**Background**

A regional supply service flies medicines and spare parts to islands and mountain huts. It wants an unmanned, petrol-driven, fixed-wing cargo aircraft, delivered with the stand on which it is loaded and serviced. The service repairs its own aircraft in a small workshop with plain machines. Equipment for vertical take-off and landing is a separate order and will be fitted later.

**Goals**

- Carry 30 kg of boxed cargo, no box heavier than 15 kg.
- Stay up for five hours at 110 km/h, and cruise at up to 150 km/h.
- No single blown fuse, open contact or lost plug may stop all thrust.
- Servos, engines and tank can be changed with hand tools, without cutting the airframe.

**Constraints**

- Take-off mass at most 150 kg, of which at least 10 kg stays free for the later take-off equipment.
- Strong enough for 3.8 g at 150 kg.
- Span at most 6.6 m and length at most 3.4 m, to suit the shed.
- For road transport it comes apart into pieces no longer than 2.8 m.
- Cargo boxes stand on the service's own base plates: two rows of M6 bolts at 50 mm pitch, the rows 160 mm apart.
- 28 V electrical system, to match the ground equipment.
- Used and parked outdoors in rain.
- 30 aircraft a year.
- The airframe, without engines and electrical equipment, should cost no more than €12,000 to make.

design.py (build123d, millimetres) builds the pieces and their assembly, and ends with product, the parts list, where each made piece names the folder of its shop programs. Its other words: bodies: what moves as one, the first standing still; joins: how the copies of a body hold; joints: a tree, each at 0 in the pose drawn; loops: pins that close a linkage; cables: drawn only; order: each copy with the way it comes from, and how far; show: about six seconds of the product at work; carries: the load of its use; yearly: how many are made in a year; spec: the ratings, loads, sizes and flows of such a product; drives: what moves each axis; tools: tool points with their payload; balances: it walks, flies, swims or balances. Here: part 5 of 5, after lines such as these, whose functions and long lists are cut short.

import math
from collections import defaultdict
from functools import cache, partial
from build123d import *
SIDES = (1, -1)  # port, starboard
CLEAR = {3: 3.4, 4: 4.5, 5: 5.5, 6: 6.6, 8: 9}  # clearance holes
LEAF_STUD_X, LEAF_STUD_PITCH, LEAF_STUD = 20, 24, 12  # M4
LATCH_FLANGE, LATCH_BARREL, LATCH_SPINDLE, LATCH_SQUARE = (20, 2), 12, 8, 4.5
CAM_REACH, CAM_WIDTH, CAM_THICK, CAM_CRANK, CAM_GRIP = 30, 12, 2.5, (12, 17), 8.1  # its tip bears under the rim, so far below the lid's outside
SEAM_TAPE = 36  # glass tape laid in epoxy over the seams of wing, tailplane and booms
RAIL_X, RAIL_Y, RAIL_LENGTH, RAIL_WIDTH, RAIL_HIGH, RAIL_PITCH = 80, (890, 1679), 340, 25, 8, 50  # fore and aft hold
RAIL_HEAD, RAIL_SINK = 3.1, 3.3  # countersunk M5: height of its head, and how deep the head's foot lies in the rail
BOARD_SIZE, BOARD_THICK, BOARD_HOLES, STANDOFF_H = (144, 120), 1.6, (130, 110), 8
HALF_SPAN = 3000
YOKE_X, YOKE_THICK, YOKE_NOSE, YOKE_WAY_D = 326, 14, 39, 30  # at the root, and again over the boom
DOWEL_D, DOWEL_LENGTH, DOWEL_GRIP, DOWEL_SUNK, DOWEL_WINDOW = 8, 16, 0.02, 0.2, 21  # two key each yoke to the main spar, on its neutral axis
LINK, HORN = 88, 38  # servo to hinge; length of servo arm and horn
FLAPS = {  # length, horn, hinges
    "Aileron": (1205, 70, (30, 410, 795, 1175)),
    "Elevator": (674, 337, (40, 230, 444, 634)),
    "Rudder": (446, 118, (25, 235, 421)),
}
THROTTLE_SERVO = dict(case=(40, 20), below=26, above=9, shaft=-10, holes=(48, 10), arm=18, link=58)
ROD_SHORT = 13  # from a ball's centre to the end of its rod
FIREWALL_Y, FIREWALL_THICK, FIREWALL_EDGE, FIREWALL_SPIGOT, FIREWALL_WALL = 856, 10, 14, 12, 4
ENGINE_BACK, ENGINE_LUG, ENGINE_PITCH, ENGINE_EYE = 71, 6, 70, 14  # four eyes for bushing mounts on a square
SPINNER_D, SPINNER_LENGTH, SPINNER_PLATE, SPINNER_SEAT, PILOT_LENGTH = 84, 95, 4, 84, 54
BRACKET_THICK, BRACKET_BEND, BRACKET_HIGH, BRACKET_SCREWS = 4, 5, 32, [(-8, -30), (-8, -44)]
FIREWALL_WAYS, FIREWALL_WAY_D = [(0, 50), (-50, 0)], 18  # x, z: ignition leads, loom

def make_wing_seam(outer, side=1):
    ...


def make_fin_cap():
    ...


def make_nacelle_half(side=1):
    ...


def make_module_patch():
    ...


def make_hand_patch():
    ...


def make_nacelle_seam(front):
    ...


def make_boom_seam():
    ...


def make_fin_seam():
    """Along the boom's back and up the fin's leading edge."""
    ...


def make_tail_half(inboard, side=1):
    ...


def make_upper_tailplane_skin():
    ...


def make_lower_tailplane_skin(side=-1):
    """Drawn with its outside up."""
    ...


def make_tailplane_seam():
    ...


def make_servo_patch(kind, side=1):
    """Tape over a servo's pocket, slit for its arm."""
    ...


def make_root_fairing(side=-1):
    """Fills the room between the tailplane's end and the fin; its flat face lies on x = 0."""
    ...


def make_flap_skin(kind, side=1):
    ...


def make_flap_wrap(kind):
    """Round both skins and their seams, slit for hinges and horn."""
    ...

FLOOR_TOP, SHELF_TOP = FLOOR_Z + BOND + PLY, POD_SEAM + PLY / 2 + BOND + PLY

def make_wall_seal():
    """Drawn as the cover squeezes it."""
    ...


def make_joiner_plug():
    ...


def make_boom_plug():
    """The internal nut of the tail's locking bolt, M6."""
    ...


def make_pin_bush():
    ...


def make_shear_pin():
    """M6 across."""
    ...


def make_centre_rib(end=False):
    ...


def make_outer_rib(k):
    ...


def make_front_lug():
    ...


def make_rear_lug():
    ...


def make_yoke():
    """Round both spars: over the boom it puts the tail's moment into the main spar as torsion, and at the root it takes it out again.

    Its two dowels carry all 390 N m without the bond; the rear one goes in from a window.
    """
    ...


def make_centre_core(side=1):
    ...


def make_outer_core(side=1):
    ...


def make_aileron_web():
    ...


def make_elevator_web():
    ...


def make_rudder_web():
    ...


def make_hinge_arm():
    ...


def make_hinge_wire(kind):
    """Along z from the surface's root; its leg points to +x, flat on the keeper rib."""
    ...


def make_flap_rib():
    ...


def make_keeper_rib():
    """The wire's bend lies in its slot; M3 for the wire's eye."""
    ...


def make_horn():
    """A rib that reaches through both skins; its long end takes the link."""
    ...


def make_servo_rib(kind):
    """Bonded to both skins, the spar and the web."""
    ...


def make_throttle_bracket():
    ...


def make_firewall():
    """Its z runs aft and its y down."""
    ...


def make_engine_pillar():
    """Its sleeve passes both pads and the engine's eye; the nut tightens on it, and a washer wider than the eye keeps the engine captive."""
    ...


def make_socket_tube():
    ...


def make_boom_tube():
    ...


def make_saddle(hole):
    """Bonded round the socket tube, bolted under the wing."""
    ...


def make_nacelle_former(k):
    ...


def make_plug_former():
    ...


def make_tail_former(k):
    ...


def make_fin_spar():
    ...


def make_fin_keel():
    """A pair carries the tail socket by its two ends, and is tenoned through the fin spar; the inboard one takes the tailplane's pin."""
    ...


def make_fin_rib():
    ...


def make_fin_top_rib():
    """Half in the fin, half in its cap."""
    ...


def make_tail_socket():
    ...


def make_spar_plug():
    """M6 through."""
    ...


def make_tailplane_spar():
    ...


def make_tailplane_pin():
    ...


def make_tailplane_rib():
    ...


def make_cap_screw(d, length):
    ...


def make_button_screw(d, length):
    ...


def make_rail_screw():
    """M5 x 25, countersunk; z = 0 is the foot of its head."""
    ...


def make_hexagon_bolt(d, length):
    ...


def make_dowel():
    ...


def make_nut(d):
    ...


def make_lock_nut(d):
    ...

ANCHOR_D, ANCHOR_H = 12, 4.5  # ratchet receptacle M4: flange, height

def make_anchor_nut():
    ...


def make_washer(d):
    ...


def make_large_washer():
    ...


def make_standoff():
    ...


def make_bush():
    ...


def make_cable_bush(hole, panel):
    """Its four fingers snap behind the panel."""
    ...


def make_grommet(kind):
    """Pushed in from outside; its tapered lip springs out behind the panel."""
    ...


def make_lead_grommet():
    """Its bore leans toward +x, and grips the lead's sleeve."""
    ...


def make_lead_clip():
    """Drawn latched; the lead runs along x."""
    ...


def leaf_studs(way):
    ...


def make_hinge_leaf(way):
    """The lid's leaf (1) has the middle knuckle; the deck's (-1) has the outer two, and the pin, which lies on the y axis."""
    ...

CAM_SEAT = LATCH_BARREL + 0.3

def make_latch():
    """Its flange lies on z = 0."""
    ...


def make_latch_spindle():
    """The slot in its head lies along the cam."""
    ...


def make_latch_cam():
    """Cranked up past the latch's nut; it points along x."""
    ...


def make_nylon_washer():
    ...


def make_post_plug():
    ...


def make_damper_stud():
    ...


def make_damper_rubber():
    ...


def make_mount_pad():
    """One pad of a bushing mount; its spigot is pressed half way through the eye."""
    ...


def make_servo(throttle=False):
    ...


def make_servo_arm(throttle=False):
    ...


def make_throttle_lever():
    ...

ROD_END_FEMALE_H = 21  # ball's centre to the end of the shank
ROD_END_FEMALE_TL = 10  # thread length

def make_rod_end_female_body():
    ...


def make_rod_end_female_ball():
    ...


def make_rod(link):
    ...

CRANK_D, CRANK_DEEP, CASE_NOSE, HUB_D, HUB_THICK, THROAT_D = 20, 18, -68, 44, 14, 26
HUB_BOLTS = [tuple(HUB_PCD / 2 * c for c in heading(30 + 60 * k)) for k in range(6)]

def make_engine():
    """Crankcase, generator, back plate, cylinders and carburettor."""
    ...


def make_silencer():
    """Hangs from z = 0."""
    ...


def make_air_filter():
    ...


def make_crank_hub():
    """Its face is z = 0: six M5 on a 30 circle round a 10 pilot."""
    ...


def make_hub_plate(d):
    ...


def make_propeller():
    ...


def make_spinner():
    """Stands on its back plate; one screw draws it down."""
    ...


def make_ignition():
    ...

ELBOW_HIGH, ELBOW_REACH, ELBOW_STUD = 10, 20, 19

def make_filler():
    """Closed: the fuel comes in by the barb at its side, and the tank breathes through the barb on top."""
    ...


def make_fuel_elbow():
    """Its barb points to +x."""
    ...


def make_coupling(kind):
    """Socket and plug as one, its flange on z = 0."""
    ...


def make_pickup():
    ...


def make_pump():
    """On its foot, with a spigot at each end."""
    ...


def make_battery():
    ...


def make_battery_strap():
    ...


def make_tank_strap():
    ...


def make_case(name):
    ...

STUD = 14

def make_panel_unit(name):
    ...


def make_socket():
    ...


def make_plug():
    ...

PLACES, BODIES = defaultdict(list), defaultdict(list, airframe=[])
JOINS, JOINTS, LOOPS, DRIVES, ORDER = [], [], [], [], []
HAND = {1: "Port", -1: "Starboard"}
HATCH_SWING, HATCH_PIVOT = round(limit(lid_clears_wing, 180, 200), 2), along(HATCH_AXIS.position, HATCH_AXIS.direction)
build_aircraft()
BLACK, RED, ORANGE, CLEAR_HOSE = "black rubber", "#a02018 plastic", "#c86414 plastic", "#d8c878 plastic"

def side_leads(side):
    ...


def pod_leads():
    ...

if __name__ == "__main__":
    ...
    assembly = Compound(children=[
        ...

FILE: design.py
        *[place * make_yoke() for place in PLACES["Yoke"]],  # Yoke
        *[place * make_pin_bush() for place in PLACES["Pin bush"]],  # Pin bush
        *[place * make_shear_pin() for place in PLACES["Shear pin"]],  # Shear pin
        *[place * make_front_lug() for place in PLACES["Front lug"]],  # Front lug
        *[place * make_rear_lug() for place in PLACES["Rear lug"]],  # Rear lug
        *[place * make_centre_rib() for place in PLACES["Centre rib"]],  # Centre rib
        *[place * make_centre_rib(True) for place in PLACES["Centre end rib"]],  # Centre end rib
        *[place * make_joiner_plug() for place in PLACES["Joiner plug"]],  # Joiner plug
        *[place * make_outer_rib(0) for place in PLACES["Wing rib A"]],  # Wing rib A
        *[place * make_outer_rib(1) for place in PLACES["Wing rib B"]],  # Wing rib B
        *[place * make_outer_rib(2) for place in PLACES["Wing rib C"]],  # Wing rib C
        *[place * make_outer_rib(3) for place in PLACES["Wing rib D"]],  # Wing rib D
        *[place * make_outer_rib(4) for place in PLACES["Wing rib E"]],  # Wing rib E
        *[place * make_outer_rib(5) for place in PLACES["Wing rib F"]],  # Wing rib F
        *[place * make_outer_rib(6) for place in PLACES["Wing rib G"]],  # Wing rib G
        *[place * make_outer_rib(7) for place in PLACES["Wing rib H"]],  # Wing rib H
        *[place * make_nacelle_half(1) for place in PLACES["Left nacelle half"]],  # Left nacelle half
        *[place * make_nacelle_half(-1) for place in PLACES["Right nacelle half"]],  # Right nacelle half
        *[place * make_firewall() for place in PLACES["Firewall"]],  # Firewall
        *[place * make_engine_pillar() for place in PLACES["Engine pillar"]],  # Engine pillar
        *[place * make_socket_tube() for place in PLACES["Socket tube"]],  # Socket tube
        *[place * make_boom_tube() for place in PLACES["Boom tube"]],  # Boom tube
        *[place * make_boom_plug() for place in PLACES["Boom plug"]],  # Boom plug
        *[place * make_saddle(8) for place in PLACES["Front saddle"]],  # Front saddle
        *[place * make_saddle(CLEAR[6]) for place in PLACES["Rear saddle"]],  # Rear saddle
        *[place * make_nacelle_former(0) for place in PLACES["Nacelle former A"]],  # Nacelle former A
        *[place * make_nacelle_former(1) for place in PLACES["Nacelle former B"]],  # Nacelle former B
        *[place * make_nacelle_former(2) for place in PLACES["Nacelle former C"]],  # Nacelle former C
        *[place * make_plug_former() for place in PLACES["Plug former"]],  # Plug former
        *[place * make_tail_former(0) for place in PLACES["Tail former A"]],  # Tail former A
        *[place * make_tail_former(1) for place in PLACES["Tail former B"]],  # Tail former B
        *[place * make_tail_former(2) for place in PLACES["Tail former C"]],  # Tail former C
        *[place * make_tail_half(False, 1) for place in PLACES["Port outer tail half"]],  # Port outer tail half
        *[place * make_tail_half(True, -1) for place in PLACES["Port inner tail half"]],  # Port inner tail half
        *[place * make_root_fairing(1) for place in PLACES["Port root fairing"]],  # Port root fairing
        *[place * make_tail_half(False, -1) for place in PLACES["Starboard outer tail half"]],  # Starboard outer tail half
        *[place * make_tail_half(True, 1) for place in PLACES["Starboard inner tail half"]],  # Starboard inner tail half
        *[place * make_root_fairing(-1) for place in PLACES["Starboard root fairing"]],  # Starboard root fairing
        *[place * make_fin_spar() for place in PLACES["Fin spar"]],  # Fin spar
        *[place * make_fin_keel() for place in PLACES["Fin keel"]],  # Fin keel
        *[place * make_fin_rib() for place in PLACES["Fin rib"]],  # Fin rib
        *[place * make_fin_top_rib() for place in PLACES["Fin top rib"]],  # Fin top rib
        *[place * make_fin_cap() for place in PLACES["Fin cap"]],  # Fin cap
        *[place * make_tail_socket() for place in PLACES["Tail socket"]],  # Tail socket
        *[place * make_spar_plug() for place in PLACES["Spar plug"]],  # Spar plug
        *[place * make_tailplane_spar() for place in PLACES["Tailplane spar"]],  # Tailplane spar
        *[place * make_tailplane_pin() for place in PLACES["Tailplane pin"]],  # Tailplane pin
        *[place * make_tailplane_rib() for place in PLACES["Tailplane rib"]],  # Tailplane rib
        *[place * make_upper_tailplane_skin() for place in PLACES["Upper tailplane skin"]],  # Upper tailplane skin
        *[place * make_lower_tailplane_skin(1) for place in PLACES["Port lower tailplane skin"]],  # Port lower tailplane skin
        *[place * make_lower_tailplane_skin(-1) for place in PLACES["Starboard lower tailplane skin"]],  # Starboard lower tailplane skin
        *[place * make_flap_skin("Aileron", 1) for place in PLACES["Left aileron skin"]],  # Left aileron skin
        *[place * make_flap_skin("Aileron", -1) for place in PLACES["Right aileron skin"]],  # Right aileron skin
        *[place * make_aileron_web() for place in PLACES["Aileron web"]],  # Aileron web
        *[place * make_servo_rib("Aileron") for place in PLACES["Aileron servo rib"]],  # Aileron servo rib
        *[place * make_hinge_wire("Aileron") for place in PLACES["Aileron wire"]],  # Aileron wire
        *[place * make_flap_skin("Elevator", 1) for place in PLACES["Left elevator skin"]],  # Left elevator skin
        *[place * make_flap_skin("Elevator", -1) for place in PLACES["Right elevator skin"]],  # Right elevator skin
        *[place * make_elevator_web() for place in PLACES["Elevator web"]],  # Elevator web
        *[place * make_servo_rib("Elevator") for place in PLACES["Elevator servo rib"]],  # Elevator servo rib
        *[place * make_hinge_wire("Elevator") for place in PLACES["Elevator wire"]],  # Elevator wire
        *[place * make_flap_skin("Rudder", 1) for place in PLACES["Left rudder skin"]],  # Left rudder skin
        *[place * make_flap_skin("Rudder", -1) for place in PLACES["Right rudder skin"]],  # Right rudder skin
        *[place * make_rudder_web() for place in PLACES["Rudder web"]],  # Rudder web
        *[place * make_servo_rib("Rudder") for place in PLACES["Rudder servo rib"]],  # Rudder servo rib
        *[place * make_hinge_wire("Rudder") for place in PLACES["Rudder wire"]],  # Rudder wire
        *[place * make_hinge_arm() for place in PLACES["Hinge arm"]],  # Hinge arm
        *[place * make_flap_rib() for place in PLACES["Flap rib"]],  # Flap rib
        *[place * make_keeper_rib() for place in PLACES["Keeper rib"]],  # Keeper rib
        *[place * make_horn() for place in PLACES["Horn"]],  # Horn
        *[place * make_throttle_bracket() for place in PLACES["Throttle bracket"]],  # Throttle bracket
        *[place * make_servo() for place in PLACES["Servo"]],  # Servo
        *[place * make_servo_arm() for place in PLACES["Servo arm"]],  # Servo arm
        *[place * make_rod_end_female_body() for place in PLACES["Rod end"]],  # Rod end
        *[place * make_engine() for place in PLACES["Engine"]],  # Engine
        *[place * make_crank_hub() for place in PLACES["Crank hub"]],  # Crank hub
        *[place * make_air_filter() for place in PLACES["Air filter"]],  # Air filter
        *[place * make_silencer() for place in PLACES["Silencer"]],  # Silencer
        *[place * make_propeller() for place in PLACES["Propeller"]],  # Propeller
        *[place * make_spinner() for place in PLACES["Spinner"]],  # Spinner
        *[place * make_filler() for place in PLACES["Filler"]],  # Filler
        *[place * make_battery() for place in PLACES["Battery"]],  # Battery
        *[place * make_battery_strap() for place in PLACES["Battery strap"]],  # Battery strap
        *[place * make_tank_strap() for place in PLACES["Tank strap"]],  # Tank strap
        *[place * make_socket() for place in PLACES["Socket"]],  # Socket
        *[place * make_plug() for place in PLACES["Plug"]],  # Plug
        *[place * make_standoff() for place in PLACES["Standoff"]],  # Standoff
        *[place * make_post_plug() for place in PLACES["Post plug"]],  # Post plug
        *[place * make_anchor_nut() for place in PLACES["Anchor nut"]],  # Anchor nut
        *[place * make_nylon_washer() for place in PLACES["Nylon washer"]],  # Nylon washer
        *[place * make_module_patch() for place in PLACES["Module patch"]],  # Module patch
        *[place * make_hand_patch() for place in PLACES["Hand patch"]],  # Hand patch
        *[place * make_wall_seal() for place in PLACES["Wall seal"]],  # Wall seal
        *[place * make_centre_core(1) for place in PLACES["Port centre core"]],  # Port centre core
        *[place * make_outer_core(1) for place in PLACES["Port outer core"]],  # Port outer core
        *[place * make_centre_core(-1) for place in PLACES["Starboard centre core"]],  # Starboard centre core
        *[place * make_outer_core(-1) for place in PLACES["Starboard outer core"]],  # Starboard outer core
        *[place * make_wing_seam(False, 1) for place in PLACES["Port centre seam"]],  # Port centre seam
        *[place * make_wing_seam(True, 1) for place in PLACES["Port outer seam"]],  # Port outer seam
        *[place * make_wing_seam(False, -1) for place in PLACES["Starboard centre seam"]],  # Starboard centre seam
        *[place * make_wing_seam(True, -1) for place in PLACES["Starboard outer seam"]],  # Starboard outer seam
        *[place * make_nacelle_seam(True) for place in PLACES["Front nacelle seam"]],  # Front nacelle seam
        *[place * make_nacelle_seam(False) for place in PLACES["Rear nacelle seam"]],  # Rear nacelle seam
        *[place * make_boom_seam() for place in PLACES["Boom seam"]],  # Boom seam
        *[place * make_fin_seam() for place in PLACES["Fin seam"]],  # Fin seam
        *[place * make_tailplane_seam() for place in PLACES["Tailplane seam"]],  # Tailplane seam
        *[place * make_flap_wrap("Aileron") for place in PLACES["Aileron wrap"]],  # Aileron wrap
        *[place * make_flap_wrap("Elevator") for place in PLACES["Elevator wrap"]],  # Elevator wrap
        *[place * make_flap_wrap("Rudder") for place in PLACES["Rudder wrap"]],  # Rudder wrap
        *[place * make_bush() for place in PLACES["Hinge bush"]],  # Hinge bush
        *[place * make_servo(True) for place in PLACES["Throttle servo"]],  # Throttle servo
        *[place * make_servo_arm(True) for place in PLACES["Throttle servo arm"]],  # Throttle servo arm
        *[place * make_throttle_lever() for place in PLACES["Throttle lever"]],  # Throttle lever
        *[place * make_rod_end_female_ball() for place in PLACES["Rod end ball"]],  # Rod end ball
        *[place * make_rod(LINK) for place in PLACES["Link rod"]],  # Link rod

        *[place * make_rod(THROTTLE_SERVO["link"]) for place in PLACES["Throttle rod"]],  # Throttle rod
        *[place * make_hub_plate(SPINNER_D) for place in PLACES["Spinner plate"]],  # Spinner plate
        *[place * make_hub_plate(HUB_D) for place in PLACES["Propeller washer"]],  # Propeller washer
        *[place * make_ignition() for place in PLACES["Ignition module"]],  # Ignition module
        *[place * make_pickup() for place in PLACES["Pick-up"]],  # Pick-up
        *[place * make_pump() for place in PLACES["Fuel pump"]],  # Fuel pump
        *[place * make_fuel_elbow() for place in PLACES["Fuel elbow"]],  # Fuel elbow
        *[place * make_coupling("Fuel") for place in PLACES["Fuel coupling"]],  # Fuel coupling
        *[place * make_coupling("Loom") for place in PLACES["Loom coupling"]],  # Loom coupling
        *[place * make_button_screw(4, 10) for place in PLACES["Cover screw"]],  # Cover screw
        *[place * make_hinge_leaf(-1) for place in PLACES["Hatch hinge"]],  # Hatch hinge
        *[place * make_hinge_leaf(1) for place in PLACES["Hatch hinge leaf"]],  # Hatch hinge leaf
        *[place * make_latch() for place in PLACES["Latch"]],  # Latch
        *[place * make_latch_spindle() for place in PLACES["Latch spindle"]],  # Latch spindle
        *[place * make_latch_cam() for place in PLACES["Latch cam"]],  # Latch cam
        *[place * make_button_screw(3, 16) for place in PLACES["Link screw"]],  # Link screw
        *[place * make_damper_stud() for place in PLACES["Damper stud"]],  # Damper stud
        *[place * make_damper_rubber() for place in PLACES["Damper rubber"]],  # Damper rubber
        *[place * make_mount_pad() for place in PLACES["Mount pad"]],  # Mount pad
        *[place * make_case("Autopilot") for place in PLACES["Autopilot"]],  # Autopilot
        *[place * make_case("Data radio") for place in PLACES["Data radio"]],  # Data radio
        *[place * make_case("Servo regulator") for place in PLACES["Servo regulator"]],  # Servo regulator
        *[place * make_case("Generator controller") for place in PLACES["Generator controller"]],  # Generator controller
        *[place * make_panel_unit("Satellite antenna") for place in PLACES["Satellite antenna"]],  # Satellite antenna
        *[place * make_panel_unit("Radio aerial") for place in PLACES["Radio aerial"]],  # Radio aerial
        *[place * make_panel_unit("Air data port") for place in PLACES["Air data port"]],  # Air data port
        *[place * make_panel_unit("Static port") for place in PLACES["Static port"]],  # Static port
        *[place * make_panel_unit("Fuel valve") for place in PLACES["Fuel valve"]],  # Fuel valve
        *[place * make_panel_unit("Fuel vent") for place in PLACES["Fuel vent"]],  # Fuel vent
        *[place * make_panel_unit("Ignition switch") for place in PLACES["Ignition switch"]],  # Ignition switch
        *[place * make_panel_unit("Master switch") for place in PLACES["Master switch"]],  # Master switch
        *[place * make_panel_unit("Safety plug") for place in PLACES["Safety plug"]],  # Safety plug
        *[place * make_cable_bush(FIREWALL_WAY_D, FIREWALL_THICK) for place in PLACES["Cable bush"]],  # Cable bush
        *[place * make_cable_bush(YOKE_WAY_D, YOKE_THICK) for place in PLACES["Yoke bush"]],  # Yoke bush
        *[place * make_grommet("Filler") for place in PLACES["Filler grommet"]],  # Filler grommet
        *[place * make_grommet("Pick-up") for place in PLACES["Pick-up grommet"]],  # Pick-up grommet
        *[place * make_lead_grommet() for place in PLACES["Lead grommet"]],  # Lead grommet
        *[place * make_lead_clip() for place in PLACES["Lead clip"]],  # Lead clip
        *[place * make_grommet("Wall") for place in PLACES["Wall grommet"]],  # Wall grommet
        *[place * make_servo_patch("Aileron", 1) for place in PLACES["Port aileron patch"]],  # Port aileron patch
        *[place * make_servo_patch("Elevator", 1) for place in PLACES["Port elevator patch"]],  # Port elevator patch
        *[place * make_servo_patch("Rudder", 1) for place in PLACES["Port rudder patch"]],  # Port rudder patch
        *[place * make_servo_patch("Aileron", -1) for place in PLACES["Starboard aileron patch"]],  # Starboard aileron patch
        *[place * make_servo_patch("Elevator", -1) for place in PLACES["Starboard elevator patch"]],  # Starboard elevator patch
        *[place * make_servo_patch("Rudder", -1) for place in PLACES["Starboard rudder patch"]],  # Starboard rudder patch
        *[place * make_lock_nut(3) for place in PLACES["Lock nut M3"]],  # Lock nut M3
        *[place * make_lock_nut(4) for place in PLACES["Lock nut M4"]],  # Lock nut M4
        *[place * make_lock_nut(5) for place in PLACES["Lock nut M5"]],  # Lock nut M5
        *[place * make_lock_nut(6) for place in PLACES["Lock nut M6"]],  # Lock nut M6
        *[place * make_nut(12) for place in PLACES["Nut M12"]],  # Nut M12
        *[place * make_nut(3) for place in PLACES["Nut M3"]],  # Nut M3
        *[place * make_nut(4) for place in PLACES["Nut M4"]],  # Nut M4
        *[place * make_cap_screw(3, 6) for place in PLACES["Screw M3x6"]],  # Screw M3x6
        *[place * make_cap_screw(3, 8) for place in PLACES["Screw M3x8"]],  # Screw M3x8
        *[place * make_cap_screw(4, 20) for place in PLACES["Screw M4x20"]],  # Screw M4x20
        *[place * make_button_screw(4, 10) for place in PLACES["Bracket screw"]],  # Bracket screw
        *[place * make_rail_screw() for place in PLACES["Rail screw"]],  # Rail screw
        *[place * make_cap_screw(5, 45) for place in PLACES["Screw M5x45"]],  # Screw M5x45
        *[place * make_cap_screw(6, 16) for place in PLACES["Screw M6x16"]],  # Screw M6x16
        *[place * make_cap_screw(6, 20) for place in PLACES["Screw M6x20"]],  # Screw M6x20
        *[place * make_cap_screw(6, 25) for place in PLACES["Screw M6x25"]],  # Screw M6x25
        *[place * make_cap_screw(6, 30) for place in PLACES["Screw M6x30"]],  # Screw M6x30
        *[place * make_cap_screw(6, 40) for place in PLACES["Screw M6x40"]],  # Screw M6x40
        *[place * make_cap_screw(8, 110) for place in PLACES["Screw M8x110"]],  # Screw M8x110
        *[place * make_cap_screw(8, 30) for place in PLACES["Screw M8x30"]],  # Screw M8x30
        *[place * make_cap_screw(8, 80) for place in PLACES["Screw M8x80"]],  # Screw M8x80
        *[place * make_hexagon_bolt(6, 55) for place in PLACES["Bolt M6x55"]],  # Bolt M6x55
        *[place * make_dowel() for place in PLACES["Dowel"]],  # Dowel
        *[place * make_large_washer() for place in PLACES["Large washer"]],  # Large washer
        *[place * make_washer(3) for place in PLACES["Washer M3"]],  # Washer M3
        *[place * make_washer(4) for place in PLACES["Washer M4"]],  # Washer M4
        *[place * make_washer(5) for place in PLACES["Washer M5"]],  # Washer M5
        *[place * make_washer(6) for place in PLACES["Washer M6"]],  # Washer M6
        *[place * make_washer(8) for place in PLACES["Washer M8"]],  # Washer M8
    ])


# ---------------------------------------------------------------- the product

GREY, FRAME_BLACK, BARE = "#9a9ea6 paint", "#34363a paint", "aluminium"
PITCH = {3: 0.5, 4: 0.7, 5: 0.8, 6: 1, 12: 1}


def made(material, finish, *names):
    return {name: {"folder": name.lower().replace(" ", "_"), "material": material, "finish": finish} for name in names}


def like(*words):
    return [name for name in PLACES if any(word in name.lower() for word in words)]


def thread(male, d, start, end):
    return {"male": male, "d": d, "pitch": PITCH[d], "from": list(start), "to": list(end)}


def bought(what, material, finish, grams, *threads, **more):
    return {"bought": what, "material": material, "finish": finish, "grams": grams, **({"threads": list(threads)} if threads else {}), **more}


ENGINE = "petrol aero motor, two-stroke opposed twin, 111 cm3, 8 kW, with 28 V 500 W starter-generator, carburettor, air filter and silencers"
BIG_SERVO, SMALL_SERVO = "brushless servo 60 x 30, 8.4 V, 6 N m, steel gears, sealed", "brushless servo 40 x 20, 8.4 V, 1 N m, steel gears, sealed"
ROD_END = "female rod end M3, right-hand, bore 3, 2.4 kN"
HATCH_HINGE = "surface hinge 40 x 50 with four M4 studs and a stainless pin, opens 195 degrees, 300 N"
LATCH = "quarter-turn compression latch M12, slotted head, detent and stop at both ends, either hand, cranked cam 30, sprung to 40 N"
DAMPER = "rubber buffer mount 15 x 15 M4, two studs 10 mm"
RESIN, CORE_GRAMS = "two-part polyurethane pouring resin that rises to a rigid core of 40 kg/m3", {"centre": 336, "outer": 885}
SEAM_GRAMS = {"centre": 9, "outer": 38, "nacelle": 7, "boom": 18, "fin": 22, "tailplane": 25}
PANEL_THREAD = thread(True, 12, (0, 0, 0), (0, 0, -STUD))
STANDARDS = {"Screw": "ISO4762", "Bolt": "ISO4017", "Washer": "ISO7089", "Lock nut": "ISO10511", "Nut": "ISO4032"}

product = {
    "name": "Twin-boom cargo UAV, 150 kg",
    "yearly": 30,
    "pieces": {
        **made("PC", GREY, "Fore hull", "Aft hull", "Fore deck", "Aft deck", "Nose cover", "Rear cover", "Nose rim", "Rear rim", "Hatch lid", *like("skin", "half")),
        **made("PC", FRAME_BLACK, "Hatch rim"),
        **made("PETG", GREY, *like("wing tip", "fin cap", "fairing")),
        **made("PA6", "#e6e2d2 plastic", "Tank"),
        **made("plywood", "birch plywood", "Keel", "Sill", "Shelf", "Hatch bow", "Centre rib", "Centre end rib", "Flap rib", "Tailplane rib", "Fin spar", "Fin keel", "Fin rib", "Fin top rib", *like("bulkhead", "floor", "wing rib", "web", "former")),
        **made("aluminium 7075-T6", BARE, "Main spar", "Rear spar", "Joiner", "Tip spar", "Tip tube", "Socket tube", "Boom tube", "Tailplane spar", "Tailplane pin"),
        **made("aluminium 6061-T6", BARE, "Payload rail", "Hard point", "Joiner plug", "Boom plug", "Spar plug", "Pin bush", "Tail socket", "Hinge arm", "Keeper rib", "Engine pillar", "Yoke", *like("clamp", " lug", "saddle", "servo rib")),
        **made("aluminium 6061-T6", GREY, "Firewall"),
        **made("aluminium 6061-T6", "black anodised", "Horn"),
        **made("aluminium 5052-H32", BARE, "Tray", "Throttle bracket"),
        **made("stainless steel 304", "stainless steel", "Shear pin", "Ballast", *like("wire")),
        **made("aluminium 6061-T6", FRAME_BLACK, "Leg", "Post", "Front foot", "Rear foot", "Side rail", "Cross tube", "Brace", "Peg"),
        **made("FR4", "green", "Power board"),
        **{name: {"bought": f"{standard} {name.split()[-1]}"} for name in PLACES for kind, standard in STANDARDS.items() if name.startswith(f"{kind} M")},
        "Nut M12": {"bought": "ISO4035 M12x1"},
        "Dowel": {"bought": f"ISO2338 {DOWEL_D}x{DOWEL_LENGTH}"},
        "Large washer": bought("large washer ISO7093 M6, 18 x 1.6", "zinc steel", "zinc steel", 2.8),
        "Cover screw": bought("captive button-head panel screw M4 x 10, with retaining ring", "stainless steel", "stainless steel", 1.4, thread(True, 4, (0, 0, 0), (0, 0, -10))),
        "Anchor nut": bought("bonded ratchet receptacle M4 for panel screws, flange 12, 1500 cycles", "stainless steel", "stainless steel", 1.6, thread(False, 4, (0, 0, 0), (0, 0, ANCHOR_H))),
        **{name: bought(HATCH_HINGE, "PA6-GF30", "black plastic", grams, *(thread(True, 4, (x, y, z), (x, y, z - LEAF_STUD)) for x, y, z in leaf_studs(way))) for name, way, grams in (("Hatch hinge", -1, 13), ("Hatch hinge leaf", 1, 10))},
        "Latch": bought(LATCH, "stainless steel", "stainless steel", 9, thread(True, 12, (0, 0, 0), (0, 0, -LATCH_BARREL))),
        "Latch spindle": bought(LATCH, "stainless steel", "stainless steel", 6, thread(False, 3, (0, 0, 0.2 - CAM_SEAT - CAM_THICK), (0, 0, 6 - CAM_SEAT))),
        "Latch cam": bought(LATCH, "stainless steel", "stainless steel", 8),
        "Link screw": {"bought": "ISO7380 M3x16"},
        "Bracket screw": {"bought": "ISO7380 M4x10"},
        "Rail screw": bought("hexagon socket countersunk screw ISO10642 M5 x 25", "zinc steel", "zinc steel", 4, thread(True, 5, (0, 0, 0), (0, 0, RAIL_HEAD - 25))),
        "Link rod": {"bought": f"ROD M3x{LINK - 2 * ROD_SHORT}"},
        "Throttle rod": {"bought": f"ROD M3x{THROTTLE_SERVO['link'] - 2 * ROD_SHORT}"},
        "Rod end": bought(ROD_END, "zinc steel", "zinc steel", 4.5, thread(False, 3, (0, 0, -ROD_END_FEMALE_H), (0, 0, ROD_END_FEMALE_TL - ROD_END_FEMALE_H))),
        "Rod end ball": bought(ROD_END, "bearing steel", "chrome", 1.5),
        "Hinge bush": bought("sintered bronze bush 4 x 8 x 4", "sintered bronze SINT-A50, oil-soaked", "bronze, brass-coloured", 1),
        "Standoff": bought("male-female hexagon standoff M3 x 8 + 6, 5.5 across flats, brass", "brass", "brass", 1.8, thread(True, 3, (0, 0, -0.75), (0, 0, -6)), thread(False, 3, (0, 0, STANDOFF_H), (0, 0, STANDOFF_H - 6))),
        "Cable bush": bought("snap bush for an 18 mm hole, 10 mm panel", "nylon PA66", "black plastic", 1, flexible=True),
        "Yoke bush": bought("snap bush for a 30 mm hole, 14 mm panel", "nylon PA66", "black plastic", 2, flexible=True),
        "Lead grommet": bought("split push-in rubber grommet with tapered lip, hole 12, 1 mm panel, angled bore that grips a 5 mm lead", "rubber", "black rubber", 0.9, flexible=True),
        "Lead clip": bought("bonded stand-off cable clip for a 5 mm lead, latching, base 16 x 14, for outdoors", "PC", "black plastic", 0.8),
        "Wall grommet": bought("push-in rubber grommet with tapered lip, hole 26, bore 20, 4 mm panel", "rubber NBR", "black rubber", 4, flexible=True),
        "Wall seal": bought("self-adhesive closed-cell NBR foam strip 4 x 4", "foam", "black foam", 1, flexible=True),
        "Filler grommet": bought("FKM tank seal for a 40 mm hole, bore 32, 3 mm wall", "rubber FKM", "black rubber", 11, flexible=True),
        "Pick-up grommet": bought("FKM tank seal for a 25 mm hole, bore 19, 3 mm wall", "rubber FKM", "black rubber", 5, flexible=True),
        "Nylon washer": {"bought": "NYLON M12"},
        "Post plug": bought("ribbed end plug for round tube 22 x 2", "polyethylene", "black plastic", 2),
        "Damper stud": bought(DAMPER, "zinc steel", "zinc steel", 2.9, thread(True, 4, (0, 0, 0), (0, 0, -10))),
        "Damper rubber": bought(DAMPER, "rubber, 55 shore a", "black", 2.4, flexible=True),
        "Mount pad": bought("half of a two-piece bushing mount 20 x 9, bore 10, for a 14 mm eye", "rubber NBR, 40 shore a", "black rubber", 2.6, flexible=True),
        "Servo": bought(BIG_SERVO, "aluminium", "black anodised", 165),
        "Servo arm": bought(BIG_SERVO, "aluminium", "black anodised", 12),
        "Throttle servo": bought(SMALL_SERVO, "aluminium", "black anodised", 60),
        "Throttle servo arm": bought(SMALL_SERVO, "aluminium", "black anodised", 5),
        "Engine": bought(ENGINE, "aluminium", "#b4b0b4 aluminium", 2900, *(thread(False, 4, (x, ENGINE_BACK, z), (x, ENGINE_BACK - ENGINE_LUG, z)) for x, z in BRACKET_SCREWS)),
        "Crank hub": bought(ENGINE, "steel", "steel", 260, thread(False, 5, (0, 0, PILOT_LENGTH), (0, 0, PILOT_LENGTH - 20)), *(thread(False, 5, (x, y, 0), (x, y, -HUB_THICK)) for x, y in HUB_BOLTS)),
        "Silencer": bought(ENGINE, "aluminium", "#a8a0a0 aluminium", 190),
        "Air filter": bought(ENGINE, "steel", "black paint", 110),
        "Throttle lever": bought(ENGINE, "steel", "zinc steel", 10),
        "Ignition module": bought("twin capacitor-discharge ignition module, 28 V 12 W, Hall input", "aluminium", "aluminium", 180),
        "Propeller": bought("two-blade wooden propeller 24 x 18 inch, drilled six on 30", "beech", "#d2a070 beech", 190),
        "Propeller washer": bought("propeller washer 44 x 4, drilled six on 30", "aluminium", "aluminium", 14),
        "Spinner": bought("spinner cone 84 mm, two slots", "aluminium", "chrome", 75),
        "Spinner plate": bought("spinner back plate 84 mm", "aluminium", "chrome", 55),
        "Filler": bought("barbed push-in tank fitting, sealed, with a filling barb and a roll-over vent valve, both for hose of 6 bore", "acetal", "black plastic", 60),
        "Fuel valve": bought("dry-break fuelling valve with cap, FKM seals, M12 stud", "aluminium", "aluminium", 20, PANEL_THREAD),
        "Fuel vent": bought("fuel vent outlet, 6 bore, with flame gauze, M12 stud", "aluminium", "aluminium", 8, PANEL_THREAD),
        "Fuel elbow": bought("bulkhead hose elbow M12 x 1, for 4 mm bore", "aluminium", "aluminium", 11, thread(True, 12, (0, 0, 0), (0, 0, -ELBOW_STUD))),
        "Fuel coupling": bought("dry-break hose coupling for 4 mm bore, panel socket and plug, FKM seals", "acetal", "white plastic", 9),
        "Loom coupling": bought("bayonet circular connector 20 mm, 14 poles, 25 A, panel socket and plug", "aluminium", "black anodised", 35),
        "Pick-up": bought("barbed push-in fuel pick-up with filter, level sender, shut-off valve and one hose barb", "stainless steel", "stainless steel", 160),
        "Fuel pump": bought("petrol pump with filter, 28 V 8 W, 0.3 bar", "aluminium", "aluminium", 110),
        "Battery": bought("lithium-ion battery 7S 25.2 V 16 Ah, 30 A, with protection, thermistor and enable input", "plastic", "#23406e plastic", 2150),
        "Battery strap": bought("hook-and-loop strap 25 x 400", "fabric", "black", 8, flexible=True),
        "Tank strap": bought("webbing strap 25 mm with buckle, 1400 long", "fabric", "black", 65, flexible=True),
        "Autopilot": bought("autopilot with two inertial units, barometer, airspeed sensor and compass, pitot and static nipples, two supply inputs, 28 V 5 W", "aluminium", "black anodised", 160),
        "Data radio": bought("data radio, two aerial ports, 28 V 20 W", "aluminium", "aluminium", 150),
        "Servo regulator": bought("servo regulator and hub, 28 V to 8.4 V 25 A, four outputs", "aluminium", "#a02018 anodised", 70),
        "Generator controller": bought("starter-generator controller, 28 V 500 W", "aluminium", "black anodised", 220),
        "Satellite antenna": bought("satellite antenna 76 mm, M12 stud", "plastic", "#3a3f42 plastic", 70, PANEL_THREAD),
        "Radio aerial": bought("stub aerial 60 mm, M12 stud", "plastic", "black plastic", 25, PANEL_THREAD),
        "Air data port": bought("flush pitot port, M12 stud", "aluminium", "aluminium", 10, PANEL_THREAD),
        "Static port": bought("flush static port, M12 stud", "aluminium", GREY, 5, PANEL_THREAD),
        "Ignition switch": bought("sealed locking toggle switch M12, on-off, 28 V 5 A", "brass", "chrome", 22, PANEL_THREAD),
        "Master switch": bought("sealed locking toggle switch M12, on-off, two poles, 28 V 5 A", "brass", "chrome", 24, PANEL_THREAD),
        "Safety plug": bought("safety plug, pulled before flight, with panel socket M12, three poles, 28 V 5 A", "brass", RED, 22, PANEL_THREAD),
        "Socket": bought("blind-mate circular socket 16 mm with a flat, 6 poles, keyed, 20 A; its insert floats 1 mm and comes out from the front", "aluminium", "black anodised", 9),
        "Plug": bought("blind-mate circular plug 16 mm with a flat, 6 poles, keyed, 20 A; its insert comes out from the front", "aluminium", "black anodised", 10),
        **{name: bought("self-adhesive cloth sealing tape 34 mm", "cloth", "#d6d8d0 cloth", 8, flexible=True) for name in like("tape")},
        **{name: bought("self-adhesive cloth tape 100 mm, grey", "cloth", "#9a9ea6 cloth", 3, flexible=True) for name in like("patch")},
        **{name: bought(f"glass tape {SEAM_TAPE} mm, laid in epoxy and painted", "glass cloth", GREY, grams, flexible=True) for part, grams in SEAM_GRAMS.items() for name in like(f"{part} seam")},
        **{f"{kind} wrap": bought("carbon cloth 160 g/m2, laid in epoxy and painted", "carbon cloth", GREY, round(0.064 * length), flexible=True) for kind, (length, _, _) in FLAPS.items()},
        **{name: bought(RESIN, "polyurethane resin", "#e0d4a0 plastic", grams) for part, grams in CORE_GRAMS.items() for name in like(f"{part} core")},
    },
    "bodies": dict(BODIES),
    # Screws and nuts without a locking insert go in with threadlocker, kept off the polycarbonate; the propeller bolts are wired in pairs
    # Glue is toughened epoxy. Spars, wings and booms are bonded in one rigging jig, with their mating pins, plugs and locking bolts waxed and
    #   in place, so that holes and connectors line up. To come off again, wing tips, fin caps and root fairings are set in silicone and
    #   ignition modules on foam tape. Tied straps close by a buckle or by hook and loop
    "joins": JOINS,
    "joints": JOINTS,
    "loops": LOOPS,
    "drives": DRIVES,
    # Empty and off its frame it balances at y = 1242 with its ballast, ahead of the neutral point, and the tank lies there too. The centre of
    #   gravity may come forward to 1165: up to 20 kg go in the fore hold alone, and of a full load 15 to 20 kg lie there.
    # The four hard points seat the ground frame only. Gear for take-off is not part of it as it stands.
    "tools": [{"on": "Payload rail-1", "at": [RAIL_X, RAIL_Y[0], FLOOR_TOP + RAIL_HIGH], "payload_kg": 30}],
    "carries": [{"on": ["Payload rail-1", "Payload rail-2"], "newtons": 300}, {"on": ["Payload rail-3", "Payload rail-4"], "newtons": 150}],
    "balances": True,
    # 28 V bus, 40 A: two starter-generators, each through its controller, and two batteries meet on the power board, each behind a fuse.
    #   The outside master switch wakes both batteries. A controller cranks at the autopilot's command, only while its side's switched rail is live.
    # 8.4 V, 25 A a side: the servo regulator feeds that side's aileron, elevator, rudder and throttle servo (6 A stalled), and passes on the
    #   autopilot's pulses; each servo has its own driver and magnetic encoder. Looms part at blind-mate plugs at the wing break and boom joint.
    # 28 V switched, 2 A a side: ignition module and fuel pump, through that side's fuse, the resting contact of its sealed relay and its outside
    #   ignition switch. The autopilot, or the safety plug on the ground, pulls a relay in to stop its engine; a reset, a lost plug or a blown
    #   fuse stops no more than one. Each Hall sensor goes to its module.
    # 28 V fused: autopilot 1 A on each of two feeds, data radio 2 A, payload 10 A. The autopilot reads both satellite antennas, the pitot hose,
    #   both static hoses and the port pick-up's level sender. Looms part at couplings in each nacelle, and are sealed into the wall's two grommets.
    # Petrol goes in at the valve on the starboard side; the tank breathes and overflows under the belly, and each bay drains overboard.
    # Each lead ends in a keyed, latching plug. Petrol hoses are FKM, clipped on barbs, and wear a fire sleeve ahead of the firewall.
    #   Each rudder lead wears a braided sleeve against chafe, and is drawn taut between its grommets. Only their runs are drawn
    "cables": [*pod_leads(), *side_leads(1), *side_leads(-1)],
    "order": ORDER,
    "show": [{"move": {"hatch lid": HATCH_SWING}, "seconds": 1}, {"move": {"front latch": 90, "rear latch": 90}, "seconds": 0.4}] + [
        {"move": {name: value for side in SIDES for name, value in (
            (f"{HAND[side].lower()} propeller", turns * 360),
            (f"{HAND[side].lower()} throttle", throttle),
            (f"{HAND[side].lower()} aileron", 20 if roll == side else -15 * abs(roll)),
            (f"{HAND[side].lower()} elevator", 25 * pitch),
            (f"{HAND[side].lower()} rudder", 25 * yaw * side),
        )}, "seconds": 1, "steady": True}
        for turns, throttle, roll, pitch, yaw in ((1, -35, 0, 1, 0), (3, 35, 1, 0, 1), (6, 35, -1, 0, -1), (9, 20, 0, -1, 0), (11, 0, 0, 0, 0))
    ],
    "spec": {
        "grams": 73000,
        "size": [2 * HALF_SPAN, 3000, None],
        "volts": 28,
    },
}
